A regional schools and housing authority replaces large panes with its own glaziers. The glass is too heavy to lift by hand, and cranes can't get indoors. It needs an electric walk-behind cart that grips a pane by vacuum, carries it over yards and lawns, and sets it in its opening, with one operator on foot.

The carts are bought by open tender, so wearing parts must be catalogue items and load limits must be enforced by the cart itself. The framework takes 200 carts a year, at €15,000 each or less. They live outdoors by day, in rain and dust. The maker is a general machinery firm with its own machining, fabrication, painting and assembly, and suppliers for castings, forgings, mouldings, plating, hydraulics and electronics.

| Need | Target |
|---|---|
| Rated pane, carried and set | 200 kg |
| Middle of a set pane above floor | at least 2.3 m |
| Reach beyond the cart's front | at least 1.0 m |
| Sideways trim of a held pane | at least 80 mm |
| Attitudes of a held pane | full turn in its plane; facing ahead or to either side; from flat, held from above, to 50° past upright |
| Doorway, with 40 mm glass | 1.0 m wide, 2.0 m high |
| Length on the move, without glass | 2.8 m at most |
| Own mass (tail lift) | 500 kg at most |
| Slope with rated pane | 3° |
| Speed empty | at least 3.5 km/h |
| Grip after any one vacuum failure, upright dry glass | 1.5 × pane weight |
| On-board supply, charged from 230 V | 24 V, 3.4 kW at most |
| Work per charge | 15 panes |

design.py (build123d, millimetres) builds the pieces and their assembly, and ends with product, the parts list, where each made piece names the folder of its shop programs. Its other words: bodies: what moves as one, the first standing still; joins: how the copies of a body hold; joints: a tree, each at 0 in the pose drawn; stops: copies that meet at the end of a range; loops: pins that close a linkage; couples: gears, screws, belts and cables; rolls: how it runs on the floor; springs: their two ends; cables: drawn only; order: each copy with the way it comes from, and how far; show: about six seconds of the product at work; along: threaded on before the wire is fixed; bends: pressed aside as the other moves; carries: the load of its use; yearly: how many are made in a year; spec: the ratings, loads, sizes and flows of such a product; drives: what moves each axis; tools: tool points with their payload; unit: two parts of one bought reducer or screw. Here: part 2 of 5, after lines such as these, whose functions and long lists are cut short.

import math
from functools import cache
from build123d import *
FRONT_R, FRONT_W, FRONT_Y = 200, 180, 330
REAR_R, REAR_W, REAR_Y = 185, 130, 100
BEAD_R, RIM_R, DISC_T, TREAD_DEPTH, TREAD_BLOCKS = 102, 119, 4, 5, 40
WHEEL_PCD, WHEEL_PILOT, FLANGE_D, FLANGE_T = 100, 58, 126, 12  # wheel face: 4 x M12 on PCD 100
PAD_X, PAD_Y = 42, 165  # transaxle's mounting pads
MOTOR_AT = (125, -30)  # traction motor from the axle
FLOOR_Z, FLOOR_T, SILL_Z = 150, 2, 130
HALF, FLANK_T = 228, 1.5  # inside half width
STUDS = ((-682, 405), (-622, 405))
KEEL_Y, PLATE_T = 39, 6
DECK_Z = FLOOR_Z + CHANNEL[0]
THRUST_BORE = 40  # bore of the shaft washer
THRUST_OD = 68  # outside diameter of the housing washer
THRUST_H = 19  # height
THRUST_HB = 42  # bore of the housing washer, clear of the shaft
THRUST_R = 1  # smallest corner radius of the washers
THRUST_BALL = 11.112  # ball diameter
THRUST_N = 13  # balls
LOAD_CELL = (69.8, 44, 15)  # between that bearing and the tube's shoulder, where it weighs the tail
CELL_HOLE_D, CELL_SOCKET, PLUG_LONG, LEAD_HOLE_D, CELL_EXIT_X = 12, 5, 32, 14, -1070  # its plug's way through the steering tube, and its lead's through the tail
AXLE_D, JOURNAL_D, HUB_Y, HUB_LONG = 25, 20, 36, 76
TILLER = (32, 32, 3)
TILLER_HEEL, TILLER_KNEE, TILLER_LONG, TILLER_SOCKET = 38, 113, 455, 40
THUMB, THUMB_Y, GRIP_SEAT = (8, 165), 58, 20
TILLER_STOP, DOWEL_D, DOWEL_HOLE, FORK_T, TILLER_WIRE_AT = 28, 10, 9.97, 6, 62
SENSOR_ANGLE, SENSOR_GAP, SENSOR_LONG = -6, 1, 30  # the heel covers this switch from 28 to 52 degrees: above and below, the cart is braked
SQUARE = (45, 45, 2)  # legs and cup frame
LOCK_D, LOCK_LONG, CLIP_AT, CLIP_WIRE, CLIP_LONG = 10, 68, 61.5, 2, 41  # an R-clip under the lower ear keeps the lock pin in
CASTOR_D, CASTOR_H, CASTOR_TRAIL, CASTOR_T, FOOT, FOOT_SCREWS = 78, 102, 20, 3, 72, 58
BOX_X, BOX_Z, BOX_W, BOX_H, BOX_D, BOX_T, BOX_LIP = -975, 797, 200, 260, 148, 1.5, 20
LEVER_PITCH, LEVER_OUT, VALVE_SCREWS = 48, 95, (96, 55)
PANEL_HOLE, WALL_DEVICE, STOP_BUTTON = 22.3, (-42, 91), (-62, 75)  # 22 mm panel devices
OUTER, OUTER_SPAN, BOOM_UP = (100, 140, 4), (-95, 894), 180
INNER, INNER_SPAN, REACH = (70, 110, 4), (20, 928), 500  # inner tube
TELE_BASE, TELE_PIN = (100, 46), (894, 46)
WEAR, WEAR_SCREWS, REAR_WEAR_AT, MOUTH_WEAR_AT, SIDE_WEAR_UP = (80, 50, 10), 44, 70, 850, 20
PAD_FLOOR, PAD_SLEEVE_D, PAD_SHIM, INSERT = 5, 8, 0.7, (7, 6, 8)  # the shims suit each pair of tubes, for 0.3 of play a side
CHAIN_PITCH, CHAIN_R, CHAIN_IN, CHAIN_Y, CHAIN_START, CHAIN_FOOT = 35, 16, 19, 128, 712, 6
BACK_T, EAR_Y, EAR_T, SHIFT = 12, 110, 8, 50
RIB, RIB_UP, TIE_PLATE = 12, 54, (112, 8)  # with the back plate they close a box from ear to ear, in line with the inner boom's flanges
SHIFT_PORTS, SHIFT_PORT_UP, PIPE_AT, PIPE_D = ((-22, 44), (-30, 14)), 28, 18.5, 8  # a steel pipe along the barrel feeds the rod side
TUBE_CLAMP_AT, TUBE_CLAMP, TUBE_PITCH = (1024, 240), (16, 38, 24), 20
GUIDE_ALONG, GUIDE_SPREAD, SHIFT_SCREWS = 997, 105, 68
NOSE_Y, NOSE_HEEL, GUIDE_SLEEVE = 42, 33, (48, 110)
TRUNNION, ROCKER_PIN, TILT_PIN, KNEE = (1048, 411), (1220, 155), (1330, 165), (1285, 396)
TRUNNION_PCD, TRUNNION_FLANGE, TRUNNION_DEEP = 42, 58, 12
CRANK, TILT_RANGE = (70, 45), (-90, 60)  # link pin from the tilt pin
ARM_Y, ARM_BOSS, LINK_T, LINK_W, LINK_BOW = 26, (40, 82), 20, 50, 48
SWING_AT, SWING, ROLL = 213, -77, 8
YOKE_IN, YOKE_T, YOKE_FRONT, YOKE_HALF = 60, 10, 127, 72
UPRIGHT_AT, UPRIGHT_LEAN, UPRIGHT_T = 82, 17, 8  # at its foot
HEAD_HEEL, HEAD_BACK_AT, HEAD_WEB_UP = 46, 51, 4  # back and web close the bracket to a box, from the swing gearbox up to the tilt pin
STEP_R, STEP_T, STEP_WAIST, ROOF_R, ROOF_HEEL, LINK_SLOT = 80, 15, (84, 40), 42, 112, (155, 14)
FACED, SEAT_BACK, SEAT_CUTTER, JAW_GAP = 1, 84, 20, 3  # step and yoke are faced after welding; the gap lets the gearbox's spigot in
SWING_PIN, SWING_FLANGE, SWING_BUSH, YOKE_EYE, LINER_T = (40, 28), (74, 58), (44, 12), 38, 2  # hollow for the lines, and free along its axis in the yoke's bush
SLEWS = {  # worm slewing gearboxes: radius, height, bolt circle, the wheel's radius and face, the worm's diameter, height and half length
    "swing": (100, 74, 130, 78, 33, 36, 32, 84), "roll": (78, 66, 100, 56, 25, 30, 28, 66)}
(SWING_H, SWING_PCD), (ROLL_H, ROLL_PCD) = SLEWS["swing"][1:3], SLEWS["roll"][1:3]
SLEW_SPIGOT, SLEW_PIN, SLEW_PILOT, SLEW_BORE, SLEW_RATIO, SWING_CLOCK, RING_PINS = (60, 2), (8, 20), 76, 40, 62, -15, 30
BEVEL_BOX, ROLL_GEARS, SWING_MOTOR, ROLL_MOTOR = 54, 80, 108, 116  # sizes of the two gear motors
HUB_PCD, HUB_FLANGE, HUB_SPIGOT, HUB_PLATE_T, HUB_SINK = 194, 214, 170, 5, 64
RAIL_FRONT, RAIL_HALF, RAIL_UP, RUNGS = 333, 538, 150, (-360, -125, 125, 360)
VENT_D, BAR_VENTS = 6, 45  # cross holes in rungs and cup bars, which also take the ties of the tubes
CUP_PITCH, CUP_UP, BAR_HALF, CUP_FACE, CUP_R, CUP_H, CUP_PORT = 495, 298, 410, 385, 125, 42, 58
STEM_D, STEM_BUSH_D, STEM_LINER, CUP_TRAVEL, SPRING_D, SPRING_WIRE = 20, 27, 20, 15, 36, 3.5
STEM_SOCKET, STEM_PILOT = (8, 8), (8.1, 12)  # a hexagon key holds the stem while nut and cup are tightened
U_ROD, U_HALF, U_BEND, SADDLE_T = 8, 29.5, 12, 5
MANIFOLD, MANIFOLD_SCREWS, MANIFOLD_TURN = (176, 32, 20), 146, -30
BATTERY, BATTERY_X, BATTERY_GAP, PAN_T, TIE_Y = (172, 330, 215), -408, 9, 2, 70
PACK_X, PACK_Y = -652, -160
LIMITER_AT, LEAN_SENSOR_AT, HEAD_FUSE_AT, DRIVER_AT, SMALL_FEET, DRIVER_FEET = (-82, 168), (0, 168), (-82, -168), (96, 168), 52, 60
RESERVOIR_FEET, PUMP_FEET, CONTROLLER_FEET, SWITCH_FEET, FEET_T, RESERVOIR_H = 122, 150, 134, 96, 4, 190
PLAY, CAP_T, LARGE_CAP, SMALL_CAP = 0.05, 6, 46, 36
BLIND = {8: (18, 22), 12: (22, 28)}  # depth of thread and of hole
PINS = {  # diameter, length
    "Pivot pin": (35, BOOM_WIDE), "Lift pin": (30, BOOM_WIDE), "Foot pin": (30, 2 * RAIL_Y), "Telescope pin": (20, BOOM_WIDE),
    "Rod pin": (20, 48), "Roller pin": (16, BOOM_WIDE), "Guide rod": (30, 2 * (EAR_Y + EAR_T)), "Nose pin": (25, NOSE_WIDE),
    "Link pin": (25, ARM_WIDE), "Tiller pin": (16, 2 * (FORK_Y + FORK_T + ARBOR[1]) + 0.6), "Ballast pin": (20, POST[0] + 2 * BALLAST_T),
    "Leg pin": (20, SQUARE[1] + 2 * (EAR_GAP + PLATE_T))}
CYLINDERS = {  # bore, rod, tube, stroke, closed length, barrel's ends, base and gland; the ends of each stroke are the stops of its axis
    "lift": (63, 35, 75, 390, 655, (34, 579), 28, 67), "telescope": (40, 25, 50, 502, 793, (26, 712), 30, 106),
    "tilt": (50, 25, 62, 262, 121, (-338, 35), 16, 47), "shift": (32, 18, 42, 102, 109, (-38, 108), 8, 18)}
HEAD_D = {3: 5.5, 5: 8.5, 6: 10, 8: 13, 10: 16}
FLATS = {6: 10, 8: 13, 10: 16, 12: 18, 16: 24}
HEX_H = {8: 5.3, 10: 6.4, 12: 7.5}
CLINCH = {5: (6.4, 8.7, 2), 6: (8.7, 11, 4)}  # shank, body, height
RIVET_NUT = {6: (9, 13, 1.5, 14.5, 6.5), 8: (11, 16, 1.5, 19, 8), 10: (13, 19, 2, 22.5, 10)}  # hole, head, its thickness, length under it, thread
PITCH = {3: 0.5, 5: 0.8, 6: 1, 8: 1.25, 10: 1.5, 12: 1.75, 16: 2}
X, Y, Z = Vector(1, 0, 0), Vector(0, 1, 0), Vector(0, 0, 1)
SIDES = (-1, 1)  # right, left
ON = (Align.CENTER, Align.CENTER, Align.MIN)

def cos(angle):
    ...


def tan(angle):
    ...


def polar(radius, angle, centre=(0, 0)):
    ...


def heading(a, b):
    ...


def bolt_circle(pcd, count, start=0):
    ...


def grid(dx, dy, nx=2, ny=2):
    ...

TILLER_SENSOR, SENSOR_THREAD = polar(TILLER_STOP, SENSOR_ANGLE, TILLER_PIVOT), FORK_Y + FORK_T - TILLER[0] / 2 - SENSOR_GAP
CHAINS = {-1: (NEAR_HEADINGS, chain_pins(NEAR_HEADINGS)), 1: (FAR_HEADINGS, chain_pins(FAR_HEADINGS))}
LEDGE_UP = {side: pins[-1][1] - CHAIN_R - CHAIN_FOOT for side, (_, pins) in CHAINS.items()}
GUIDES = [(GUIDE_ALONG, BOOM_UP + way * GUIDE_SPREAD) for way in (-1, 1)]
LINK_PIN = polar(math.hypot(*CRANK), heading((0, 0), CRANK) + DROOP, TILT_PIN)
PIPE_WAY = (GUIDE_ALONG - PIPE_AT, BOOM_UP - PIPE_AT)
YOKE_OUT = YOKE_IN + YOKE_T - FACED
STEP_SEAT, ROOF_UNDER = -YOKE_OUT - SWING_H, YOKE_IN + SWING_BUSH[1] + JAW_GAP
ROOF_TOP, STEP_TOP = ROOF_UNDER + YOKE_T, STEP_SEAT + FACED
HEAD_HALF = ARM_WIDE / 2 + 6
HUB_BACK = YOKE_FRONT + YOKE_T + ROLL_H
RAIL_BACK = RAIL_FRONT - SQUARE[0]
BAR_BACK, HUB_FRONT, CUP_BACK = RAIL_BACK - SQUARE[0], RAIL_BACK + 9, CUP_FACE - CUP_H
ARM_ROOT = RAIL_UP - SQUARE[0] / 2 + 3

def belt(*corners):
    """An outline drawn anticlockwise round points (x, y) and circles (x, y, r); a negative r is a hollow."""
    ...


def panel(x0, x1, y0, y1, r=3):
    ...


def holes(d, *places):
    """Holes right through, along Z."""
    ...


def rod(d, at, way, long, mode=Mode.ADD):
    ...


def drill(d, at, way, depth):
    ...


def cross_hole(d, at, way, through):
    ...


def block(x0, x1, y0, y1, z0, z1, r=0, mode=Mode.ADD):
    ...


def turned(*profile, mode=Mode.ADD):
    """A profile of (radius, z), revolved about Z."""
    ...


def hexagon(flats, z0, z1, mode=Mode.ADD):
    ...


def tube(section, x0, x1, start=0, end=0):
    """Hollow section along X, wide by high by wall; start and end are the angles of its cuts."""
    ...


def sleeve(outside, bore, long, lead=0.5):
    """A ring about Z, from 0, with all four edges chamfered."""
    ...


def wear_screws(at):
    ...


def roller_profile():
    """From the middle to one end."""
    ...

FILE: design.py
def make_roller():
    half = roller_profile()
    with BuildPart() as roller:
        turned((9, -half[-1][1]), *[(r, -z) for r, z in half[::-1]], *half, (9, half[-1][1]))
    return roller.part


@cache
def make_wear_pad():
    with BuildPart() as pad:
        Box(*WEAR, align=ON)
        with Locations(*[(x, 0, WEAR[2]) for x in wear_screws(0)]):
            CounterBoreHole(PAD_SLEEVE_D / 2, 6, WEAR[2] - PAD_FLOOR)
    return pad.part


@cache
def make_mouth_pad():
    with BuildPart() as pad:
        Box(*WEAR, align=ON)
        holes(INSERT[0], *[(x, 0) for x in wear_screws(0)])
    return pad.part


@cache
def make_pad_shim():
    with BuildPart() as shim:
        Box(WEAR[0], WEAR[1], PAD_SHIM, align=ON)
        holes(6.6, *[(x, 0) for x in wear_screws(0)])
    return shim.part


# Inner boom and its end bracket

def make_inner_boom():
    with BuildPart() as boom:
        tube(INNER, *INNER_SPAN)
        for x in wear_screws(REAR_WEAR_AT):  # four turns of M6 in S355 strip above the screw's proof load
            holes(6, (x, 0))
            cross_hole(6, (x, 0, SIDE_WEAR_UP), Y, INNER[0])
    return boom.part


def make_back_plate():
    """Y across, Z up: a ledge for the right chain, and a post for the left one."""
    half, out, near, far = EAR_Y + EAR_T + 2, CHAIN_Y + 25, LEDGE_UP[-1], LEDGE_UP[1]
    with BuildPart() as plate:
        extrude(belt((-36, 20), (36, 20), (half, 60), (half, near - 50), (out, near), (out, far), (out - 44, far), (out - 44, near + 10), (-half + 20, near + 10), (-half + 20, near), (-out, near), (-out, near - 25), (-half, near - 50), (-half, 60)), BACK_T)
        block(-22, 22, BOOM_UP - 42, BOOM_UP + 42, 0, BACK_T, 12, Mode.SUBTRACT)  # vents the tube
    return plate.part


@cache
def make_rib():
    with BuildPart() as rib:
        Box(2 * EAR_Y, RIB, RIB)
    return rib.part


def make_tie_plate():
    high, thick = TIE_PLATE
    with BuildPart() as plate:
        extrude(panel(-EAR_Y, EAR_Y, -high / 2, high / 2, 2), thick)
        holes(12, (0, 0))  # vent
    return plate.part


def keyhole(d, thick):
    """Passes the shift cylinder's barrel and the pipe along it."""
    holes(d, (GUIDE_ALONG, BOOM_UP))
    extrude(belt((GUIDE_ALONG, BOOM_UP, PIPE_D / 2 + 2), (*PIPE_WAY, PIPE_D / 2 + 2)), thick, mode=Mode.SUBTRACT)


@cache
def make_ear():
    root = INNER_SPAN[1] + BACK_T
    with BuildPart() as ear:
        extrude(belt((root, 64), (*GUIDES[0], 40), (*GUIDES[1], 40), (962, 305, 12), (root, 262)), EAR_T)
        holes(PINS["Guide rod"][0], *GUIDES)
        keyhole(CYLINDERS["shift"][2] + 0.5, EAR_T)
        holes(8, *[(GUIDE_ALONG, BOOM_UP + way * SHIFT_SCREWS / 2) for way in (-1, 1)])
        holes(6, TUBE_CLAMP_AT)
    return ear.part


@cache
def make_rod_lug():
    with BuildPart() as lug:
        extrude(belt((*TELE_PIN, 22), (INNER_SPAN[1], TELE_PIN[1] - 22), (INNER_SPAN[1], TELE_PIN[1] + 22)), PLATE_T)
        holes(PINS["Rod pin"][0], TELE_PIN)
    return lug.part


def chain_end(side):
    """The middle of the last link, along the boom."""
    return CHAINS[side][1][-1][0] - CHAIN_PITCH / 2


def ledge(side):
    with BuildPart() as plate:
        extrude(panel(chain_end(side) - 18, INNER_SPAN[1], -22, 22, 2), FORK_T)
        holes(6, (chain_end(side), 0))
    return plate.part


def make_right_ledge():
    return ledge(-1)


def make_left_ledge():
    return ledge(1)


# Nose and tilt linkage

def nose_plate():
    extrude(belt((*GUIDES[0], NOSE_HEEL), (1056, 49, 10), (1082, 62, -16), (1285, 118, 40), (*TILT_PIN, 46), (1135, 375, 25), (1116, 422, -18), (*TRUNNION, 44), (998, 348, -18), (*GUIDES[1], NOSE_HEEL)), PLATE_T)
    holes(GUIDE_SLEEVE[0] + 0.3, *GUIDES)
    holes(PINS["Nose pin"][0], TRUNNION, ROCKER_PIN, TILT_PIN)
    holes(6, *[(TRUNNION[0] + x, TRUNNION[1] + z) for x, z in bolt_circle(TRUNNION_PCD, 4)])


def make_right_nose_plate():
    with BuildPart() as plate:
        nose_plate()
        keyhole(CYLINDERS["shift"][2] + 4, PLATE_T)
    return plate.part


def make_left_nose_plate():
    with BuildPart() as plate:
        nose_plate()
        holes(11, (GUIDE_ALONG, BOOM_UP))  # takes the shift cylinder's rod
    return plate.part


@cache
def make_guide_sleeve():
    return sleeve(GUIDE_SLEEVE[0], 34, GUIDE_SLEEVE[1])


def trunnion_profile():
    stub, rim, long = (PINS["Nose pin"][0] - PLAY) / 2, TRUNNION_FLANGE / 2, PLATE_T + 1 + TRUNNION_DEEP
    return [(rim - 1, -CAP_T), (rim, 1 - CAP_T), (rim, -0.5), (rim - 0.5, 0), (stub, 0), (stub, long - 1), (stub - 1, long)]


@cache
def make_trunnion():
    profile = trunnion_profile()
    with BuildPart() as trunnion:
        turned((0, -CAP_T), *profile, (0, profile[-1][1]))
        holes(6.6, *bolt_circle(TRUNNION_PCD, 4))
    return trunnion.part


@cache
def make_rocker():
    long = math.dist(ROCKER_PIN, KNEE)
    with BuildPart() as rocker:
        extrude(belt((0, 0, 29), (60, -62, -40), (long, 0, 23), (60, 62, -40)), PLATE_T)
        holes(ARM_BOSS[0] + 0.3, (0, 0))
        holes(PINS["Link pin"][0], (long, 0))
    return rocker.part


@cache
def make_arm_boss():
    return sleeve(ARM_BOSS[0], 28, ARM_BOSS[1])


def make_curved_link():
    long = math.dist(KNEE, LINK_PIN)
    with BuildPart() as link:
        with BuildSketch():
            SlotArc(Edge.make_three_point_arc((0, 0), (long / 2, LINK_BOW), (long, 0)), LINK_W)
        extrude(amount=LINK_T, dir=Z)
        holes(28, (0, 0), (long, 0))
    return link.part


@cache
def make_link_spacer():
    return sleeve(34, PINS["Link pin"][0] + 0.4, ARM_Y - LINK_T / 2 - 0.5)


# Head bracket, yoke and hub

def upright_x(z):
    """The upright's rear face at height z."""
    return UPRIGHT_AT + (z - STEP_TOP) * tan(UPRIGHT_LEAN)


@cache
def make_head_plate():
    """The hollow in its rear edge passes the rocker when the cups face down."""
    with BuildPart() as plate:
        extrude(belt((0, 0, 32), (HEAD_HEEL - 44, -108, -44), (HEAD_HEEL, STEP_TOP), (UPRIGHT_AT, STEP_TOP), (upright_x(ROOF_UNDER), ROOF_UNDER), (CRANK[0], ROOF_UNDER - 28, 28)), PLATE_T)
        holes(ARM_BOSS[0] + 0.3, (0, 0))
        holes(PINS["Link pin"][0], CRANK)
    return plate.part


def make_head_back():
    with BuildPart() as back:
        extrude(panel(-ARM_Y, ARM_Y, STEP_TOP, HEAD_WEB_UP, 2), PLATE_T)
        holes(VENT_D, (0, STEP_TOP + 12))  # vent and drain
    return back.part


def make_head_web():
    with BuildPart() as web:
        extrude(panel(HEAD_BACK_AT, upright_x(HEAD_WEB_UP), -ARM_Y, ARM_Y, 2), PLATE_T)
    return web.part


def make_upright():
    with BuildPart() as upright:
        extrude(panel(-HEAD_HALF, HEAD_HALF, UPRIGHT_T * tan(UPRIGHT_LEAN), (ROOF_UNDER - STEP_TOP) / cos(UPRIGHT_LEAN), 2), UPRIGHT_T)
    return upright.part


def make_head_roof():
    """Forked round the curved link."""
    root, (end, half) = ROOF_HEEL - SWING_AT, LINK_SLOT
    with BuildPart() as roof:
        extrude(belt((root, -HEAD_HALF), (0, 0, ROOF_R), (root, HEAD_HALF)), YOKE_T)
        block(root - half, end - SWING_AT, -half, half, 0, YOKE_T, 5, Mode.SUBTRACT)
        holes(SWING_PIN[0], (0, 0))
        holes(6, *bolt_circle(SWING_FLANGE[1], 4, 45))
    return roof.part


def make_head_step():
    """Its neck passes between the nose plates. Its seat is milled with the side of the cutter, and runs out before the weld."""
    root, half, r, (waist, hollow) = HEAD_HEEL - SWING_AT + 4, HEAD_HALF - 8, SEAT_CUTTER / 2, STEP_WAIST
    with BuildPart() as step:
        extrude(belt((root, -half, 8), (waist - SWING_AT, -HEAD_HALF - hollow, -hollow), (0, 0, STEP_R), (waist - SWING_AT, HEAD_HALF + hollow, -hollow), (root, half, 8)), STEP_T)
        extrude(Plane.XZ * belt((-SEAT_BACK, STEP_T - FACED + r, r), (STEP_R, STEP_T - FACED + r, r)), STEP_R + 1, both=True, mode=Mode.SUBTRACT)
        holes(11, *bolt_circle(SWING_PCD, 6, 30 + SWING_CLOCK))
        holes(SLEW_PIN[0], *bolt_circle(SWING_PCD, 2, SWING_CLOCK))
        holes(SLEW_SPIGOT[0], (0, 0))
    return step.part


def yoke_plate(radius, thick):
    extrude(belt((0, 0, radius), (YOKE_FRONT, 6 - YOKE_HALF), (YOKE_FRONT, YOKE_HALF - 6)), thick)


def make_yoke_roof():
    bore, thick = SWING_BUSH
    with BuildPart() as roof:
        yoke_plate(YOKE_EYE, thick)
        holes(bore, (0, 0))
        holes(50, (SWING_PCD / 2 + 12, 0))  # passes the driver to the floor's front screw
    return roof.part


def make_yoke_floor():
    """Its faced side is up."""
    with BuildPart() as floor:
        yoke_plate(STEP_R, YOKE_T - FACED)
        block(-YOKE_FRONT, YOKE_FRONT, -YOKE_HALF, YOKE_HALF, 0, YOKE_T, mode=Mode.INTERSECT)
        holes(11, *bolt_circle(SWING_PCD, 6))
        holes(SLEW_PIN[0], *bolt_circle(SWING_PCD, 2, -RING_PINS))
        holes(SLEW_PILOT, (0, 0))
    return floor.part


def make_yoke_front():
    with BuildPart() as front:
        extrude(panel(-YOKE_HALF, YOKE_HALF, 2 - YOKE_OUT, YOKE_OUT - 2, 4), YOKE_T)
        holes(11, *bolt_circle(ROLL_PCD, 6, 30))
        holes(SLEW_SPIGOT[0] + 0.3, (0, 0))
    return front.part


def swing_pin_profile():
    """Its flange lies under Z = 0; both mouths are chamfered for the liner."""
    stub, bore, rim, long = (SWING_PIN[0] - PLAY) / 2, SWING_PIN[1] / 2, SWING_FLANGE[0] / 2, ROOF_TOP - YOKE_IN + 1
    return ([(rim - 1, -CAP_T), (rim, 1 - CAP_T), (rim, -0.5), (rim - 0.5, 0), (stub, 0), (stub, long - 1), (stub - 1, long)],
            [(bore + 2, -CAP_T), (bore, 2 - CAP_T), (bore, long - 2), (bore + 2, long)])


def make_swing_pin():
    outside, inside = swing_pin_profile()
    with BuildPart() as part:
        turned(*outside, *inside[::-1])
        holes(6.6, *bolt_circle(SWING_FLANGE[1], 4, 45))
    return part.part


def frame_hub_profile():
    seat, top, bore = RAIL_BACK - HUB_PLATE_T - HUB_BACK, HUB_FRONT - HUB_BACK, SLEW_PILOT / 2
    return ([(61, 0), (62, 1), (62, seat - 14), (HUB_FLANGE / 2 - 1, seat - 14), (HUB_FLANGE / 2, seat - 13), (HUB_FLANGE / 2, seat - 1), (HUB_FLANGE / 2 - 1, seat), (HUB_SPIGOT / 2, seat),
             (HUB_SPIGOT / 2, top - 1), (HUB_SPIGOT / 2 - 1, top)], [(bore + 1, 0), (bore, 1), (bore, top - 1), (bore + 1, top)])


def make_frame_hub():
    outside, inside = frame_hub_profile()
    top = outside[-1][1]
    with BuildPart() as hub:
        turned(*outside, *inside[::-1])
        with Locations(*[(*p, top) for p in bolt_circle(ROLL_PCD, 6, 30)]):
            CounterBoreHole(5.5, 8.5, HUB_SINK)
        holes(8, *bolt_circle(HUB_PCD, 6, 30))
        for p in bolt_circle(MANIFOLD_SCREWS, 2, 90 + MANIFOLD_TURN):
            drill(5, (*p, top), -Z, 16)
    return hub.part


# Cup frame

def make_hub_plate():
    with BuildPart() as plate:
        extrude(panel(RUNGS[1] - 5, RUNGS[2] + 5, 6 - ARM_ROOT, ARM_ROOT - 6, 8), HUB_PLATE_T)
        holes(HUB_SPIGOT + 0.5, (0, 0))
        holes(9, *bolt_circle(HUB_PCD, 6, 30))
    return plate.part


@cache
def make_frame_rail():
    with BuildPart() as rail:
        tube(SQUARE, -RAIL_HALF, RAIL_HALF)
    return rail.part


@cache
def make_rung():
    with BuildPart() as rung:
        tube(SQUARE, SQUARE[1] / 2 - RAIL_UP, RAIL_UP - SQUARE[1] / 2)
        cross_hole(VENT_D, (0, 0, 0), Y, SQUARE[0])
    return rung.part


@cache
def make_cup_bar():
    with BuildPart() as bar:
        tube(SQUARE, -BAR_HALF, BAR_HALF)
        holes(STEM_BUSH_D, (-CUP_UP, 0), (CUP_UP, 0))
        for side in SIDES:
            cross_hole(VENT_D, (side * BAR_VENTS, 0, 0), Y, SQUARE[0])
    return bar.part


@cache
def make_cup_arm():
    with BuildPart() as arm:
        tube(SQUARE, ARM_ROOT, BAR_HALF)
        holes(STEM_BUSH_D, (CUP_UP, 0))
    return arm.part


@cache
def make_saddle():
    with BuildPart() as saddle:
        extrude(panel(-U_HALF - 13, U_HALF + 13, -U_HALF - 13, U_HALF + 13, 6), SADDLE_T)
        holes(9, *grid(2 * U_HALF, 2 * U_HALF))
    return saddle.part


U_LEG = 2 * SQUARE[0] + SADDLE_T + 16


@cache
def make_u_bolt():
    """Its crown lies on the rail's front at Z = 0; M8 at both ends."""
    with BuildPart() as bolt:
        with BuildLine(Plane.XZ):
            FilletPolyline((-U_HALF, -U_LEG), (-U_HALF, U_ROD / 2), (U_HALF, U_ROD / 2), (U_HALF, -U_LEG), radius=U_BEND)
        with BuildSketch(Plane.XY.offset(-U_LEG)):
            with Locations((-U_HALF, 0)):
                Circle(U_ROD / 2)
        sweep()
    return bolt.part


SPRING_SEAT = SQUARE[0] + 4
STEM_LONG = CUP_BACK - BAR_BACK
SPRING_LONG = STEM_LONG - SPRING_SEAT


def stem_bush_profile():
    """A sleeve pressed through the bar, with a composite liner in each end; its collar seats the spring and its nose stops the cup."""
    seat, nose, bore, long = (STEM_BUSH_D + 0.08) / 2, 13.5, STEM_D / 2 + bush_wall(STEM_D), STEM_LONG - CUP_TRAVEL
    return ([(seat - 0.5, 0), (seat, 1), (seat, SQUARE[0]), (19, SQUARE[0]), (19, SPRING_SEAT), (nose, SPRING_SEAT), (nose, long - 0.5), (nose - 0.5, long)],
            [(bore + 0.3, 0), (bore, 0.3), (bore, long - 0.3), (bore + 0.3, long)])


@cache
def make_stem_bush():
    outside, inside = stem_bush_profile()
    with BuildPart() as bush:
        turned(*outside, *inside[::-1])
    return bush.part


def cup_stem_profile():
    """M16 for the nut behind the bar, which runs out under its washer, and M16 into the cup, which ends in a relief."""
    r = (STEM_D - PLAY) / 2
    return [(6.5, -27), (8, -25.5), (8, 0), (r - 0.2, 0), (r, 0.2), (r, STEM_LONG - 0.5), (r - 0.5, STEM_LONG), (6.5, STEM_LONG), (6.5, STEM_LONG + 3), (8, STEM_LONG + 3),
            (8, STEM_LONG + 19.5), (6.5, STEM_LONG + 21)]


@cache
def make_cup_stem():
    profile, (d, deep) = cup_stem_profile(), STEM_PILOT
    end = profile[0][1]
    with BuildPart() as stem:
        turned((0, end + deep + 0.3 * d), (d / 2, end + deep), (d / 2, end), *profile, (0, profile[-1][1]))
        hexagon(STEM_SOCKET[0], end, end + STEM_SOCKET[1], Mode.SUBTRACT)
    return stem.part


@cache
def make_cup_spring():
    with BuildPart() as spring:
        Cylinder(SPRING_D / 2, SPRING_LONG, align=ON)
        holes(SPRING_D - 2 * SPRING_WIRE, (0, 0))
    return spring.part


# Pins and caps

def tap_drill(d):
    return round(d - PITCH[d] + 0.01, 1)


def tapped_end(z, way, d=8):
    core, (threaded, drilled) = tap_drill(d) / 2, BLIND[d]
    turned((0, z), (d / 2, z), (d / 2, z + way * threaded), (core, z + way * threaded), (core, z + way * drilled), (0, z + way * (drilled + d / 4)), mode=Mode.SUBTRACT)


def pin_profile(name):
    r, half = (PINS[name][0] - PLAY) / 2, PINS[name][1] / 2
    return [(r - 1, -half), (r, 1 - half), (r, half - 1), (r - 1, half)]


def pin(name):
    half = PINS[name][1] / 2
    with BuildPart() as part:
        turned((0, -half), *pin_profile(name), (0, half))
        if half > BLIND[8][1] + 4:
            for way in (-1, 1):
                tapped_end(-way * half, way)
        else:
            holes(8, (0, 0))
    return part.part


def make_pivot_pin():
    return pin("Pivot pin")


def make_lift_pin():
    return pin("Lift pin")


def make_foot_pin():
    return pin("Foot pin")


def make_telescope_pin():
    return pin("Telescope pin")


def make_rod_pin():
    return pin("Rod pin")


def make_roller_pin():
    return pin("Roller pin")


def make_guide_rod():
    return pin("Guide rod")


def make_nose_pin():
    return pin("Nose pin")


def make_link_pin():
    return pin("Link pin")


def make_tiller_pin():
    return pin("Tiller pin")


def make_ballast_pin():
    return pin("Ballast pin")


def make_leg_pin():
    return pin("Leg pin")


def cap_profile(d):
    """Countersunk for ISO 10642 M8."""
    return [(d / 2 - 0.3, 0), (d / 2, 0.3), (d / 2, CAP_T - 1.5), (d / 2 - 1.5, CAP_T)], [(4.5, 0), (4.5, CAP_T - 4.46), (8.96, CAP_T)]


def cap(d):
    outside, inside = cap_profile(d)
    with BuildPart() as part:
        turned(*outside, *inside[::-1])
    return part.part


@cache
def make_large_cap():
    return cap(LARGE_CAP)


@cache
def make_small_cap():
    return cap(SMALL_CAP)


# Bought fasteners, bushes and bearings

@cache
def make_socket_screw(d, long):
    with BuildPart() as screw:
        turned((0, -long), (0.4 * d, -long), (d / 2, 0.1 * d - long), (d / 2, 0), (HEAD_D[d] / 2, 0), (HEAD_D[d] / 2, 0.9 * d), (HEAD_D[d] / 2 - 0.1 * d, d), (0, d))
        hexagon(0.8 * d, 0.45 * d, d, Mode.SUBTRACT)
    return screw.part


@cache
def make_hexagon_bolt(d, long):
    with BuildPart() as bolt:
        turned((0, -long), (d / 2 - 0.6, -long), (d / 2, 0.6 - long), (d / 2, 0), (0, 0))
        hexagon(FLATS[d], 0, HEX_H[d])
    return bolt.part


@cache
def make_cap_screw(long):
    with BuildPart() as screw:
        turned((0, -long), (3.2, -long), (4, 0.8 - long), (4, -4.96), (8.96, 0), (0, 0))
        hexagon(5, -3.5, 0, Mode.SUBTRACT)
    return screw.part


@cache
def make_button_screw(d, long):
    with BuildPart() as screw:
        turned((0, -long), (0.4 * d, -long), (d / 2, 0.1 * d - long), (d / 2, 0), (0.875 * d, 0), (0.875 * d, 0.1 * d), (0.7 * d, 0.35 * d), (0.38 * d, 0.55 * d), (0, 0.55 * d))
        hexagon(0.6 * d, 0.2 * d, d, Mode.SUBTRACT)
    return screw.part


def make_set_screw():
    with BuildPart() as screw:
        turned((0, -16), (3.4, -16), (4, -15.4), (4, 0), (0, 0))
        hexagon(4, -5, 0, Mode.SUBTRACT)
    return screw.part


@cache
def make_tapping_screw():
    with BuildPart() as screw:
        turned((0, -9.5), (2.1, -7), (2.1, 0), (4, 0), (4, 1.8), (2.5, 3.1), (0, 3.1))
        for x, y in ((2, 0.4), (0.4, 2)):
            block(-x, x, -y, y, 1.2, 4, mode=Mode.SUBTRACT)
    return screw.part


@cache
def make_nut(flats, d, high, collar=0):
    """collar: a nylon insert's height."""
    with BuildPart() as nut:
        hexagon(flats, 0, high)
        if collar:
            turned((0, high), (0.47 * flats, high), (0.4 * flats, high + collar), (0, high + collar))
        drill(d, (0, 0, 0), Z, high + collar)
    return nut.part


@cache
def make_ring(outside, bore, high):
    """Washers, bushes, seals, dowels, standoffs and bearing rings."""
    with BuildPart() as ring:
        Cylinder(outside / 2, high, align=ON)
        if bore:
            holes(bore, (0, 0))
    return ring.part


@cache
def make_tie_rod():
    with BuildPart() as part:
        turned((0, -250), (3.4, -250), (4, -249.4), (4, 0), (0, 0))
    return part.part


@cache
def make_clinch_nut(d):
    shank, body, high = CLINCH[d]
    with BuildPart() as nut:
        turned((d / 2, -0.9), (shank / 2, -0.9), (shank / 2, 0), (body / 2, 0), (body / 2, high), (d / 2, high))
    return nut.part


@cache
def make_rivet_nut(d):
    hole, head, thick, long, threaded = RIVET_NUT[d]
    with BuildPart() as nut:
        turned((d / 2, -long), (hole / 2 - 0.5, -long), (hole / 2, 0.5 - long), (hole / 2, 0), (head / 2, 0), (head / 2, thick), (d / 2 + 0.5, thick), (d / 2 + 0.5, threaded - long), (d / 2, threaded - long))
    return nut.part


@cache
def make_insert():
    outside, d, long = INSERT
    with BuildPart() as insert:
        turned((d / 2, 0), (d / 2, -long), (outside / 2, -long), (outside / 2, 0))
    return insert.part


def bush_wall(d):
    """ISO 3547."""
    return 1 if d < 20 else 1.5 if d < 30 else 2


def make_bush(d, long):
    return make_ring(d + 2 * bush_wall(d), d + 0.03, long)


def thrust_helper(bore, outside):
    with BuildPart() as washer:
        Cylinder(outside / 2, (THRUST_H - 0.55 * THRUST_BALL) / 2, align=(Align.CENTER, Align.CENTER, Align.MIN))
        Cylinder(bore / 2, THRUST_H, mode=Mode.SUBTRACT)
        fillet(washer.edges().filter_by(GeomType.CIRCLE).group_by(Axis.Z)[0], THRUST_R)
        with Locations((0, 0, THRUST_H / 2 + 0.02 * THRUST_BALL - 0.02)):
            Torus((THRUST_BORE + THRUST_OD) / 4, 0.52 * THRUST_BALL, mode=Mode.SUBTRACT)  # the groove that the balls run in
    return washer.part


def make_thrust_housing_washer():
    return thrust_helper(THRUST_HB, THRUST_OD)


def make_thrust_balls():
    with BuildPart() as balls:
        Cylinder((THRUST_BORE + THRUST_OD) / 4 + 0.58 * THRUST_BALL, 0.35 * THRUST_BALL)  # the cage
        Cylinder((THRUST_BORE + THRUST_OD) / 4 - 0.58 * THRUST_BALL, THRUST_H, mode=Mode.SUBTRACT)
        with PolarLocations((THRUST_BORE + THRUST_OD) / 4, THRUST_N):
            Sphere(THRUST_BALL / 2)
    return Pos(0, 0, THRUST_H / 2) * balls.part


def make_thrust_shaft_washer():
    return Location((0, 0, THRUST_H), (180, 0, 0)) * thrust_helper(THRUST_BORE, THRUST_OD - 0.2)


def make_load_cell():
    """It bears on two raised rings."""
    outside, bore, high = LOAD_CELL
    half = [(bore / 2, 1.5), (26.5, 1.5), (26.5, 0), (outside / 2 - 0.5, 0), (outside / 2, 0.5)]
    with BuildPart() as cell:
        turned(*half, *[(r, high - z) for r, z in half[::-1]])
        drill(8, (outside / 2, 0, high / 2), -X, CELL_SOCKET)
    return cell.part


def make_cell_plug():
    with BuildPart() as plug:
        turned((0, 0), (4, 0), (4, CELL_SOCKET), (5, CELL_SOCKET), (5, 22), (3, PLUG_LONG), (0, PLUG_LONG))
    return plug.part


def make_angle_sensor():
    with BuildPart() as sensor:
        feet(SMALL_FEET, 36)
        block(-18, 18, -18, 18, FEET_T, 20, 4)
    return sensor.part


def make_tiller_switch():
    """From its sensing face, with its lock nut."""
    fork = SENSOR_THREAD
    with BuildPart() as switch:
        rod(8, (0, 0, 0), Z, SENSOR_LONG)
        hexagon(FLATS[8], fork, fork + 4)
    return switch.part


@cache
def make_lock_pin():
    r = LOCK_D / 2
    with BuildPart() as part:
        turned((0, -LOCK_LONG), (r - 1.5, -LOCK_LONG), (r, 1.5 - LOCK_LONG), (r, 0), (8, 0), (8, 3), (r, 5), (r, 10), (10, 13), (10, 18), (0, 20))
        cross_hole(CLIP_WIRE + 0.5, (0, 0, -CLIP_AT), X, LOCK_D)
    return part.part


@cache
def make_lock_clip():
    """Its straight leg lies along X, through the pin."""
    grip, eye, bend, waist = (LOCK_D + CLIP_WIRE) / 2, 2.4 * CLIP_WIRE, 2 * CLIP_WIRE, 3.2 * CLIP_WIRE
    neck = math.sqrt((grip + bend) ** 2 - waist ** 2)
    back = neck + math.sqrt((bend + eye) ** 2 - (waist - eye) ** 2)
    tip, over = back + eye + CLIP_WIRE / 2 - CLIP_LONG, heading((0, 0), (neck, waist))
    with BuildPart() as clip:
        with BuildLine() as wire:
            run = Line((tip, 0), (back, 0))
            for end in (polar(eye, heading((back, eye), (neck, waist)), (back, eye)), polar(grip, over), polar(grip, 180 - over), polar(bend, -140, (-neck, waist))):
                run = TangentArc(run @ 1, end, tangent=run % 1)
        with BuildSketch(Plane.YZ.offset(tip)):
            Circle(CLIP_WIRE / 2)
        sweep(path=wire.line)
    return clip.part


# Bought wheels and drive: Z is the axle, pointing outward from the rim's seat

def tyre(radius, wide, seam=0):
    """seam: the width of a deep groove round the middle."""
    half, bead, r = wide / 2, wide / 2 - 22, wide / 7
    wall = [(RIM_R + 0.3, bead, 0), (RIM_R + r + 4, half - r, r), (radius - r - 3, half - r - 4, r)]
    with BuildPart() as part:
        with BuildSketch(Plane.XZ):
            add(belt((BEAD_R, -bead), *[(x, -z, k) for x, z, k in wall], (radius - 10, 0, 10), *wall[::-1], (BEAD_R, bead)))
            add(belt((BEAD_R - 1, 9 - bead), (radius - 16, 9 - bead), (radius - 16, bead - 9), (BEAD_R - 1, bead - 9)), mode=Mode.SUBTRACT)
            with Locations(*[(radius, k * wide / 7) for k in (-1, 0, 1)]):
                Rectangle(2 * TREAD_DEPTH, 5, mode=Mode.SUBTRACT)
            if seam:
                Polygon((radius, seam / 2), (radius - 12, 3), (radius - 12, -3), (radius, -seam / 2), align=None, mode=Mode.SUBTRACT)
        revolve(axis=Axis.Z)
        with BuildSketch(Plane.XZ) as groove:
            Polygon((radius - r - 4, half + 1), (radius - 10, half - r), (radius - TREAD_DEPTH - 1, -2), (radius + 1, -2), (radius + 1, half + 1), align=None)
        lug_gap = extrude(groove.sketch, 4, both=True, mode=Mode.PRIVATE)
        with Locations(*[Rot(0, 0, 180 * k / TREAD_BLOCKS) * Rot(180 * k, 0, 0) for k in range(2 * TREAD_BLOCKS)]):
            add(lug_gap, mode=Mode.SUBTRACT)
    return part.part


def rim(wide):
    bead, lip = wide / 2 - 22, 2.5
    out = [(RIM_R, bead), (RIM_R + 2, bead + 8), (RIM_R - 1, bead + 9), (RIM_R - 3, bead + lip), (BEAD_R - lip, bead + lip), (BEAD_R - lip, bead - 18), (BEAD_R - 12 - lip, bead - 26)]
    seat = [(BEAD_R - 12, bead - 28), (BEAD_R, bead - 20), (BEAD_R, bead)]
    with BuildPart() as part:
        turned(*seat, *out, (BEAD_R - 12 - lip, 12), (BEAD_R - 26, 12), (BEAD_R - 34, DISC_T), (WHEEL_PILOT / 2 + 0.1, DISC_T), (WHEEL_PILOT / 2 + 0.1, 0), (BEAD_R - 32, 0), (BEAD_R - 24, 8),
               (BEAD_R - 12 - lip, 8), *[(r, -z) for r, z in (seat + out)[::-1]])
        holes(13, *bolt_circle(WHEEL_PCD, 4))
        rod(8, (*polar(BEAD_R - 9, 45), bead - 22), Vector(*polar(-0.5, 45), 1), 26)  # the valve
    return part.part


@cache
def make_front_tyre():
    return tyre(FRONT_R, FRONT_W, 18)


@cache
def make_rear_tyre():
    return tyre(REAR_R, REAR_W)


@cache
def make_front_rim():
    return rim(FRONT_W)


@cache
def make_rear_rim():
    return rim(REAR_W)

def make_transaxle():
    """Housing of the two-stage gear and differential, about the axle's middle."""
    with BuildPart() as housing:
        extrude(Plane.XZ.offset(30) * belt((0, 0, 66), (*MOTOR_AT, 56)), 60)
        rod(84, (0, -30, 0), Y, 70)
        rod(46, (0, 14 - FRONT_Y, 0), Y, 2 * FRONT_Y - 28)
        for side in SIDES:
            rod(62, (0, side * (FRONT_Y - 14), 0), -side * Y, 40)  # ball bearing and lip seal
            block(-PAD_X - 14, PAD_X + 14, side * PAD_Y - 24, side * PAD_Y + 24, 0, DECK_Z - FRONT_R, 8)
        for x, y in grid(2 * PAD_X, 2 * PAD_Y):
            drill(10, (x, y, DECK_Z - FRONT_R), -Z, 24)
        cross_hole(AXLE_D + 0.1, (0, 0, 0), Y, FRONT_Y)
        cross_hole(60, (0, 0, 0), Y, 30.2)  # the differential's room
    return housing.part


@cache
def make_half_shaft():
    with BuildPart() as shaft:
        turned((0, 8 - FRONT_Y), (18, 8 - FRONT_Y), (28, 22 - FRONT_Y), (28, 30 - FRONT_Y), (AXLE_D / 2, 30 - FRONT_Y), (AXLE_D / 2, -FLANGE_T), (FLANGE_D / 2, -FLANGE_T), (FLANGE_D / 2, 0),
               (WHEEL_PILOT / 2, 0), (WHEEL_PILOT / 2, 6), (25, 6), (25, 20), (0, 20))
        holes(12, *bolt_circle(WHEEL_PCD, 4))
    return shaft.part


@cache
def make_hub_cap():
    with BuildPart() as part:
        turned((25, 6), (28, 6), (28, 30), (24, 35), (0, 35), (0, 32), (22, 32), (25, 29))
    return part.part


def make_traction_motor():
    with BuildPart() as motor:
        turned((0, 0), (54, 0), (54, 14), (51, 14), (51, 150), (54, 150), (54, 180), (0, 180))
    return motor.part


def make_traction_brake():
    with BuildPart() as brake:
        turned((0, 180), (50, 180), (50, 220), (44, 226), (0, 226))
        rod(8, (0, 0, 205), X, 70)  # hand release
    return brake.part


@cache
def make_castor_plate():
    with BuildPart() as plate:
        block(-FOOT / 2, FOOT / 2, -FOOT / 2, FOOT / 2, -CASTOR_T, 0, 6)
        holes(6.6, *grid(FOOT_SCREWS, FOOT_SCREWS))
        turned((0, -CASTOR_T), (22, -CASTOR_T), (25, -5), (25, -10), (6, -10), (6, -18.2), (9, -18.2), (9, -20), (0, -20))
    return plate.part


@cache
def make_castor_fork():
    axle = (-CASTOR_TRAIL, CASTOR_D / 2 - CASTOR_H)
    with BuildPart() as fork:
        extrude(Plane.XZ * belt((*axle, 11), (22, -24), (22, -14), (-28, -14)), 19, both=True)
        block(-50, 50, -16.5, 16.5, -CASTOR_H, -18, mode=Mode.SUBTRACT)
        rod(52, (0, 0, -15), Z, 4.9)
        drill(12.2, (0, 0, -20), Z, 12)
        rod(8, (axle[0], -20, axle[1]), Y, 40)
        for side in SIDES:
            rod(13, (axle[0], side * 19, axle[1]), side * Y, 5)
    return fork.part


@cache
def make_castor_wheel():
    r = CASTOR_D / 2
    half = [(4.1, 16.3), (9, 16.3), (9, 5), (r - 12, 5), (r - 10, 13), (r - 3, 13), (r, 9)]
    with BuildPart() as wheel:
        turned(*half, *[(x, -z) for x, z in half[::-1]])
    return wheel.part


def make_tiller_head():
    """Z up from the end of the tiller; a loop for each hand."""
    rows = ((-TILLER_SOCKET, 0, 44, 44), (0, -2, 68, 66), (60, -5, 88, 104), (120, -2, 80, 124), (168, 2, 66, 124))
    with BuildPart() as head:
        for z, x, long, wide in rows:
            with BuildSketch(Plane.XY.offset(z)):
                with Locations((x, 0)):
                    RectangleRounded(long, wide, long / 4)
        loft()
        for side in SIDES:
            with BuildLine(Plane.YZ):
                FilletPolyline((side * 45, 118), (side * 175, 118), (side * 160, 44), (side * 22, 8), radius=32)
            with BuildSketch(Plane.XZ.offset(-side * 45)):
                with Locations((0, 118)):
                    Circle(14)
            sweep()
        half = TILLER[0] / 2 + 0.15
        block(-half, half, -half, half, -TILLER_SOCKET, 0, 3, Mode.SUBTRACT)
        for side in SIDES:
            drill(6.6, (0, 0, -TILLER_SOCKET / 2), side * Y, 40)
            drill(16, (0, side * GRIP_SEAT, -TILLER_SOCKET / 2), side * Y, 20)
            drill(64, (THUMB[0], side * THUMB_Y, THUMB[1]), side * Y, 20)
    return head.part


def make_belly_switch():
    with BuildPart() as pad:
        block(-31, 33, -48, 48, 168, 194, 14)
        fillet(pad.edges().group_by(Axis.Z)[-1], 12)
    return pad.part


@cache
def make_throttle():
    """A thumb wing, which stands on the head's side."""
    with BuildPart() as wing:
        extrude(belt((0, 0, 13), (-22, -12, 6), (20, 12, 6)), 20)
    return wing.part


# Bought hydraulics: each cylinder lies along X from its fixed pin, closed

def barrel(name):
    bore, rod_d, outside, _, _, (rear, front), base, gland = CYLINDERS[name]
    rod(outside, (rear, 0, 0), X, front - rear)
    rod(outside + 5, (front - 30, 0, 0), X, 26)  # the screwed gland


def hollow(name):
    bore, rod_d, _, _, _, (rear, front), base, gland = CYLINDERS[name]
    drill(bore, (rear + base, 0, 0), X, front - rear - base - gland)
    drill(rod_d + 0.1, (front - gland, 0, 0), X, gland)


def piston(name, neck):
    bore, rod_d, _, stroke, closed, (rear, front), base, gland = CYLINDERS[name]
    rod(bore - 0.1, (rear + base, 0, 0), X, front - rear - base - gland - stroke)
    rod(rod_d, (rear + base, 0, 0), X, closed - neck - rear - base)


def eye(x, pin_name, outside, wide):
    """A cross tube with its bush."""
    rod(outside, (x, -wide / 2, 0), Y, wide)
    cross_hole(PINS[pin_name][0] + 0.05, (x, 0, 0), Y, wide)


def make_lift_barrel():
    with BuildPart() as part:
        barrel("lift")
        block(0, 40, -25, 25, -22, 22)
        eye(0, "Foot pin", 58, 2 * KEEL_Y - 2)
        block(50, 110, -22, 22, -62, -30, 4)  # counterbalance valve
        rod(12, (110, 0, -50), X, 425)  # steel line to the rod side
        rod(20, (530, 0, -30), -Z, 30)
        rod(19, (498, 0, -50), X, 18)  # its union nut, and a bleed screw
        rod(10, (530, 0, -60), -Z, 12)
        hollow("lift")
    return part.part


def make_lift_rod():
    with BuildPart() as part:
        piston("lift", 20)
        rod(44, (CYLINDERS["lift"][4], 0, 0), -X, 62)  # the eye's screwed socket
        eye(CYLINDERS["lift"][4], "Lift pin", 56, OUTER[0] - 2)
    return part.part


def make_telescope_barrel():
    with BuildPart() as part:
        barrel("telescope")
        block(0, 30, -18, 18, -14, 14)
        eye(0, "Telescope pin", 36, OUTER[0] - 2)
        block(60, 125, -20, 20, 18, 42, 4)  # double check valve
        rod(10, (125, -12, 31), X, 480)
        rod(16, (600, -12, 15), Z, 22)
        for x, way in ((72, X), (668, -X)):  # capped banjo fittings
            rod(20, (x, -20, 0), -Y, 18)
            rod(12, (x, -32, 0), way, 44)
        hollow("telescope")
    return part.part


def make_telescope_rod():
    with BuildPart() as part:
        piston("telescope", 14)
        rod(31, (CYLINDERS["telescope"][4], 0, 0), -X, 44)  # the eye's screwed socket
        eye(CYLINDERS["telescope"][4], "Rod pin", 38, PINS["Rod pin"][1] - 2 * PLATE_T - 2)
    return part.part


def make_tilt_barrel():
    with BuildPart() as part:
        barrel("tilt")
        rod(67, (-338, 0, 0), X, 24)
        block(-22, 22, 1 - NOSE_Y, NOSE_Y - 1, -35, 35, 3)  # trunnion collar
        block(-300, -240, 20, 48, -26, 34, 3)  # double counterbalance valve, with a steel line behind the barrel to each port
        rod(8, (-333, -8, 25), Z, 44)  # bleed screw beside the rear port
        for x, start in ((-320, -300), (-42, -240)):
            rod(16, (x, 0, 25), Z, 30)
            rod(10, (x, 0, 55), Z, 16)
            with BuildLine() as line:
                FilletPolyline((start, 29, 26), (x, 29, 26), (x, 0, 46), radius=14)
            with BuildSketch(Plane((start, 29, 26), z_dir=X)):
                Circle(PIPE_D / 2)
            sweep(path=line.line)
        for side in SIDES:
            drill(PINS["Nose pin"][0] + 0.05, (0, side * NOSE_Y, 0), -side * Y, TRUNNION_DEEP + 2)
        hollow("tilt")
    return part.part


def make_tilt_rod():
    closed = CYLINDERS["tilt"][4]
    with BuildPart() as part:
        piston("tilt", 44)
        extrude(Plane.XZ * belt((closed, 0, 22), (closed - 52, 18), (closed - 52, -18)), ARM_Y - 1, both=True)  # fork
        block(closed - 36, closed + 30, -LINK_T / 2 - 0.5, LINK_T / 2 + 0.5, -30, 30, mode=Mode.SUBTRACT)
        cross_hole(PINS["Link pin"][0] + 0.05, (closed, 0, 0), Y, ARM_Y)
    return part.part


def make_shift_barrel():
    _, _, outside, _, _, (rear, front), _, gland = CYLINDERS["shift"]
    with BuildPart() as part:
        rod(outside, (rear, 0, 0), X, front - rear)
        rod(outside + 8, (rear, 0, 0), X, -rear)
        extrude(Plane.YZ * belt((0, -SHIFT_SCREWS / 2, 11), (3, 0, 25), (0, SHIFT_SCREWS / 2, 11), (-3, 0, 25)), -PLATE_T)
        for way in (-1, 1):
            drill(9, (0, 0, way * SHIFT_SCREWS / 2), -X, PLATE_T)
        for x, y in SHIFT_PORTS:  # steel fittings: the first opens into the pipe, the second behind the piston
            rod(14, (x, y, 0), Z, SHIFT_PORT_UP)
        x, y = SHIFT_PORTS[0]
        rod(14, (x, y, 0), -Z, PIPE_AT + 8)
        rod(11, (x, 0, -PIPE_AT), Y, y)
        rod(PIPE_D, (x, PIPE_AT, -PIPE_AT), X, front - gland - x + 2)
        rod(PIPE_D - 1, (front - gland - 3, PIPE_AT, -PIPE_AT), Z - Y, 8)
        hollow("shift")
    return part.part


def make_shift_rod():
    with BuildPart() as part:
        piston("shift", 0)
        drill(10, (CYLINDERS["shift"][4], 0, 0), -X, 22)
    return part.part


def make_power_pack():
    """Tank, valve plate with gear pump and relief valve, motor and starter relay; it stands on the floor pan."""
    wall = -HALF - PACK_Y
    with BuildPart() as pack:
        block(-76, 58, wall + 3, 66, 0, 226, 14)
        block(-62, 58, wall, 58, 226, 284, 4)
        rod(114, (0, 0, 284), Z, 150)
        rod(104, (0, 0, 434), Z, 22)
        rod(44, (0, 76, 330), Z, 60)
        block(-12, 12, 40, 76, 340, 380)
        for x in (-11, 11):
            rod(8, (x, 76, 390), Z, 14)
        for y in (-10, 30):
            rod(16, (-62, y, 260), -X, 12)
        for x, z in STUDS:
            drill(8, (x - PACK_X, wall, z - FLOOR_Z), Y, 20)
    return pack.part


VALVE_LOW, INLET_LOW, LEVER_UP = BOX_H / 2 - 112, WALL_DEVICE[0] - 20, BOX_H / 2 + 12
VALVE_HALF, PORT_PITCH, PORT_ROWS, CAVITY = 76, 30, (72, 110), (20, 22)  # the flow valve's M20 x 1.5 cavity
VALVE_PORTS = [*[(k * PORT_PITCH - 26, VALVE_LOW, z) for k in range(4) for z in PORT_ROWS],  # tilt, shift, telescope, lift
               *[(PORT_PITCH / 2 - VALVE_HALF, INLET_LOW, z) for z in PORT_ROWS]]  # pressure, tank


def make_spool_valve():
    """In the box's axes: three hand spools, a solenoid section for the side shift, and the inlet section, which reaches down to the flow valve."""
    with BuildPart() as valve:
        block(-VALVE_HALF, VALVE_HALF, VALVE_LOW, BOX_H / 2, 44, 124, 4)
        block(-VALVE_HALF, PORT_PITCH - VALVE_HALF, INLET_LOW, BOX_H / 4, 60, 124, 4)
        drill(CAVITY[0], (-VALVE_HALF, *WALL_DEVICE), X, CAVITY[1] + 3)
        rod(34, (0, 60, 44), -Z, 30)
        for port in VALVE_PORTS:
            rod(16, port, -Y, 18)
        for k in (-1, 0, 1):
            rod(28, (k * LEVER_PITCH, BOX_H / 2, LEVER_OUT), Y, 14)
            with Locations((k * LEVER_PITCH, LEVER_UP, LEVER_OUT)):
                Sphere(11.1, mode=Mode.SUBTRACT)
        for side in SIDES:
            drill(6, (side * VALVE_SCREWS[0] / 2, BOX_H / 2, VALVE_SCREWS[1]), -Y, 16)
    return valve.part


@cache
def make_valve_lever():
    with BuildPart() as lever:
        Sphere(11)
        rod(12, (0, 0, 8), Z, 3)
        drill(8, (0, 0, 11), -Z, 15)
    return lever.part


@cache
def make_lever_handle():
    """With its boot; it screws in once the valve is in the box."""
    with BuildPart() as handle:
        turned((0, -1), (4, -1), (4, 11), (6, 11), (12, 14), (8, 18), (9, 21), (4, 28), (4, 46), (6.5, 60), (5, 67), (0, 68))
    return handle.part


def panel_device(*head, deep=45):
    """A device for a 22 mm hole: its head stands on Z = 0, and a nut holds it from behind."""
    with BuildPart() as device:
        turned((0, -deep), (10, -deep), (10, -14), (11, -14), (11, 0), *head)
    return device.part


CARTRIDGE_NECK = BOX_W / 2 - VALVE_HALF


def make_flow_valve():
    """A cartridge that screws into the spool valve through the box's wall at Z = 0."""
    r, seat = CAVITY[0] / 2, -CARTRIDGE_NECK
    with BuildPart() as valve:
        turned((0, seat - CAVITY[1]), (r, seat - CAVITY[1]), (r, seat), (r + 0.7, seat), (r + 0.7, 2), (8, 2), (8, 30), (5, 34), (5, 48), (10, 50), (10, 66), (0, 68))
        hexagon(30, 2, 20)
    return valve.part


def make_isolator():
    """Its body lies behind the wall at Z = 0, and a nut holds it from in front."""
    with BuildPart() as device:
        block(-28, 28, -28, 28, -40, 0, 5)
        turned((0, 0), (11, 0), (11, 14), (6, 14), (6, 30), (10, 32), (10, 48), (0, 50))
    return device.part


def make_stop_button():
    return panel_device((14.7, 0), (14.7, 11), (10, 12), (10, 20), (20, 22), (20, 33), (14, 39), (0, 39))


@cache
def make_push_button():
    return panel_device((14.7, 0), (14.7, 11), (11.2, 11), (11.2, 9), (0, 9))


@cache
def make_release_button():
    """It lies deep in its collar, out of the way of a knock or a palm."""
    return panel_device((14.7, 0), (16, 3), (16, 20), (13, 20), (13, 9), (0, 9))


def make_joystick():
    return panel_device((17, 0), (17, 8), (5, 24), (4, 55), (10, 62), (10, 74), (0, 78))


@cache
def make_selector():
    with BuildPart() as selector:
        add(make_push_button())
        block(-3, 3, -11, 11, 9, 28, 2)
    return selector.part


def make_alarm():
    return panel_device((14.7, 0), (14.7, 10), (12, 16), (0, 16))


def make_mains_inlet():
    return panel_device((19, 0), (19, 14), (13, 14), (13, 3), (0, 3), deep=30)


@cache
def make_gauge():
    with BuildPart() as gauge:
        turned((0, -13), (6.58, -13), (6.58, 0), (24.5, 0), (24.5, 27), (22, 27), (22, 22), (0, 22))
        block(-0.7, 0.7, -4, 18, 22, 24)
        with Locations((0, 0, 22)):
            with PolarLocations(18, 11, -45, 297):
                Box(5, 0.8, 0.8, mode=Mode.SUBTRACT)
    return gauge.part


# Bought worm slewing gearboxes and their motors: Z from the mounting face to the output ring

def worm_at(name, x=0):
    """A point on the worm's axis."""
    _, _, _, wheel, _, worm, up, _ = SLEWS[name]
    return Vector(x, wheel + 1 + worm / 2, up)


def slew_housing(name):
    r, high, pcd, wheel, face, worm, _, end = SLEWS[name]
    spigot, long, bore, foot, track = SLEW_SPIGOT[0] / 2 - 0.05, SLEW_SPIGOT[1], SLEW_BORE / 2, pcd / 2 + 16, 19 + face
    with BuildPart() as housing:
        turned((bore, -long), (spigot - 0.5, -long), (spigot, 0.5 - long), (spigot, 0), (foot, 0), (r - 6, r - 6 - foot), (r - 6, track), (r, track + 2), (r, high - 8), (bore, high - 8))
        rod(worm + 22, worm_at(name, -end), X, 2 * end)
        turned((bore, 19), (wheel + 3, 19), (wheel + 3, track), (wheel + 10.1, track), (wheel + 10.1, track + 10.1), (wheel + 6.1, track + 10.1), (wheel + 6.1, high), (bore, high), mode=Mode.SUBTRACT)
        drill(worm + 0.2, worm_at(name, 8 - end), X, 2 * end - 16)
        cross_hole(14.1, worm_at(name), X, end)
        for p in bolt_circle(pcd, 6, 30):
            drill(10, (*p, 0), Z, 18)
        for p in bolt_circle(pcd, 2):
            drill(SLEW_PIN[0], (*p, 0), Z, 14)
    return housing.part


def slew_ring(name):
    """Worm wheel, ball track and output face in one."""
    _, high, pcd, wheel, face, *_ = SLEWS[name]
    bore, pilot, track = SLEW_BORE / 2, SLEW_PILOT / 2, 19 + face
    with BuildPart() as ring:
        turned((bore, 19.1), (wheel, 19.1), (wheel, track + 0.1), (wheel + 10, track + 0.1), (wheel + 10, track + 10), (wheel + 6, track + 10), (wheel + 6, high),
               (pilot - 0.05, high), (pilot - 0.05, high + 2), (pilot - 1, high + 3), (bore, high + 3))
        for p in bolt_circle(pcd, 6):
            drill(10, (*p, high), -Z, 20)
        for p in bolt_circle(pcd, 2, RING_PINS):
            drill(SLEW_PIN[0], (*p, high), -Z, 14)
    return ring.part


def slew_worm(name):
    *_, d, _, end = SLEWS[name]
    with BuildPart() as worm:
        rod(d, worm_at(name, 8.1 - end), X, 2 * end - 16.2)
        rod(14, worm_at(name, 0.1 - end), X, 2 * end - 0.2)
    return worm.part


def make_swing_housing():
    return slew_housing("swing")


def make_swing_ring():
    return slew_ring("swing")


def make_swing_worm():
    return slew_worm("swing")


def make_roll_housing():
    return slew_housing("roll")


def make_roll_ring():
    return slew_ring("roll")


def make_roll_worm():
    return slew_worm("roll")


SWING_BEVEL, ROLL_BEVEL = worm_at("swing", SLEWS["swing"][-1] + BEVEL_BOX / 2), worm_at("roll", -SLEWS["roll"][-1] - ROLL_GEARS - BEVEL_BOX / 2)


def bevel_box(at):
    half = BEVEL_BOX / 2
    block(at.X - half, at.X + half, at.Y - half, at.Y + half, at.Z - half, at.Z + half, 6)


def make_swing_motor():
    """A bevel stage and a planetary gear head, with the motor hanging down."""
    neck = SWING_BEVEL - Z * BEVEL_BOX / 2
    with BuildPart() as motor:
        bevel_box(SWING_BEVEL)
        rod(52, neck, -Z, 30)
        rod(63, neck - Z * 30, -Z, SWING_MOTOR - 30)
    return motor.part


def make_roll_motor():
    """A planetary gear head and a bevel stage, with the motor standing up."""
    neck = ROLL_BEVEL + Y * BEVEL_BOX / 2
    with BuildPart() as motor:
        bevel_box(ROLL_BEVEL)
        rod(52, ROLL_BEVEL, X, BEVEL_BOX / 2 + ROLL_GEARS)
        rod(56, neck, Y, ROLL_MOTOR)
        rod(24, neck, Y, ROLL_MOTOR + 5)
    return motor.part


# Bought vacuum parts

@cache
def make_cup_plate():
    with BuildPart() as plate:
        turned((0, 0), (19, 0), (21, 21), (CUP_R - 20, 24), (CUP_R - 20, 30), (0, 30))
        for k in range(6):
            extrude(Rot(0, 0, 30 + 60 * k) * Pos(20, 0, 0) * (Plane.XZ * belt((-4, 6), (74, 21), (74, 26), (-4, 26))), 2.5, both=True)
        rod(16, (CUP_PORT, 0, 4), Z, 22)  # push-in elbow for 6 mm tube
        rod(14, (CUP_PORT, 0, 30), Z, 6)  # the filter's hollow screw
        drill(16, (0, 0, 0), Z, 24)
        drill(6, (CUP_PORT, 0, 4), Z, 32)
    return plate.part


@cache
def make_cup_seal():
    face = CUP_H - 4
    grooves = [p for r in (90, 68, 46, 24) for p in ((r + 1.5, face), (r + 1, face - 1.2), (r - 1, face - 1.2), (r - 1.5, face))]
    with BuildPart() as seal:
        turned((0, 30), (CUP_R - 20, 30), (CUP_R - 20, 22), (CUP_R - 14, 23), (CUP_R, CUP_H - 2), (CUP_R - 1, CUP_H), (CUP_R - 13, face - 2), (CUP_R - 16, face), *grooves, (0, face))
        with Locations((0, 0, face)):
            with PolarLocations(57, 12, 15):
                Box(66, 2.5, 2, mode=Mode.SUBTRACT)
        holes(16, (CUP_PORT, 0))
    return seal.part


MANIFOLD_PORTS = [(side * x, way) for side in SIDES for x, way in ((14, side), (34, -side), (54, side))]


def make_manifold():
    """Two galleries, each fed from behind and feeding three cups."""
    with BuildPart() as manifold:
        Box(*MANIFOLD, align=ON)
        holes(5.5, *bolt_circle(MANIFOLD_SCREWS, 2))
        for x, way in MANIFOLD_PORTS:
            rod(12, (x, 0, MANIFOLD[2] / 2), way * Y, MANIFOLD[1] / 2 + 12)
        for side in SIDES:
            rod(14, (side * 12, 0, 0), -Z, 14)
    return manifold.part


def make_tube_clamp():
    long, wide, high = TUBE_CLAMP
    with BuildPart() as clamp:
        block(-long / 2, long / 2, -wide / 2, wide / 2, 0, high, 3)
        holes(6.6, (0, 0))
        for side in SIDES:
            cross_hole(8, (0, side * TUBE_PITCH / 2, high / 2), X, long)
    return clamp.part


def feet(span, wide):
    block(-span / 2 - 9, span / 2 + 9, -wide / 2, wide / 2, 0, FEET_T, 4)
    holes(5.5, (-span / 2, 0), (span / 2, 0))


@cache
def make_reservoir():
    with BuildPart() as reservoir:
        feet(RESERVOIR_FEET, 40)
        turned((0, FEET_T), (40, FEET_T), (50, 16), (50, RESERVOIR_H - 16), (36, RESERVOIR_H - 3), (0, RESERVOIR_H))
        turned((0, 7), (39, 7), (47, 17), (47, RESERVOIR_H - 17), (35, RESERVOIR_H - 6), (0, RESERVOIR_H - 6), mode=Mode.SUBTRACT)
        rod(26, (0, 0, RESERVOIR_H - 8), Z, 14)
        drill(13.16, (0, 0, RESERVOIR_H + 6), -Z, 16)  # G1/4
    return reservoir.part


@cache
def make_vacuum_block():
    """Check valve, filter, vacuum switches and release solenoid on one block."""
    with BuildPart() as valve:
        block(-32, 32, -18, 18, 0, 26, 3)
        rod(13.16, (0, 0, 0), -Z, 10)
        rod(26, (-16, 0, 26), Z, 34)
        block(4, 30, -14, 14, 26, 58, 3)
        rod(12, (32, 0, 13), X, 10)
        for y in (-9, 9):
            rod(12, (-32, y, 13), -X, 10)
    return valve.part


@cache
def make_vacuum_pump():
    with BuildPart() as pump:
        feet(PUMP_FEET, 56)
        rod(58, (-15, 0, 32), X, 78)
        block(-62, -15, -30, 30, FEET_T, 84, 6)
        rod(10, (-40, 0, 84), Z, 14)
    return pump.part


# Bought electrics

@cache
def make_battery():
    with BuildPart() as battery:
        block(-BATTERY[0] / 2, BATTERY[0] / 2, -BATTERY[1] / 2, BATTERY[1] / 2, 0, BATTERY[2], 8)
        fillet(battery.edges().group_by(Axis.Z)[0], 3)
        for side in SIDES:
            rod(22, (0, side * 130, BATTERY[2]), Z, 6)
            rod(8, (0, side * 130, BATTERY[2]), Z, 18)  # M8 terminals
    return battery.part


def make_earth_lug():
    with BuildPart() as lug:
        extrude(belt((0, 0, 5), (10, -2.5), (10, 2.5)), 1)
        rod(5, (8, 0, 3), X, 10)
        holes(5.3, (0, 0))
    return lug.part
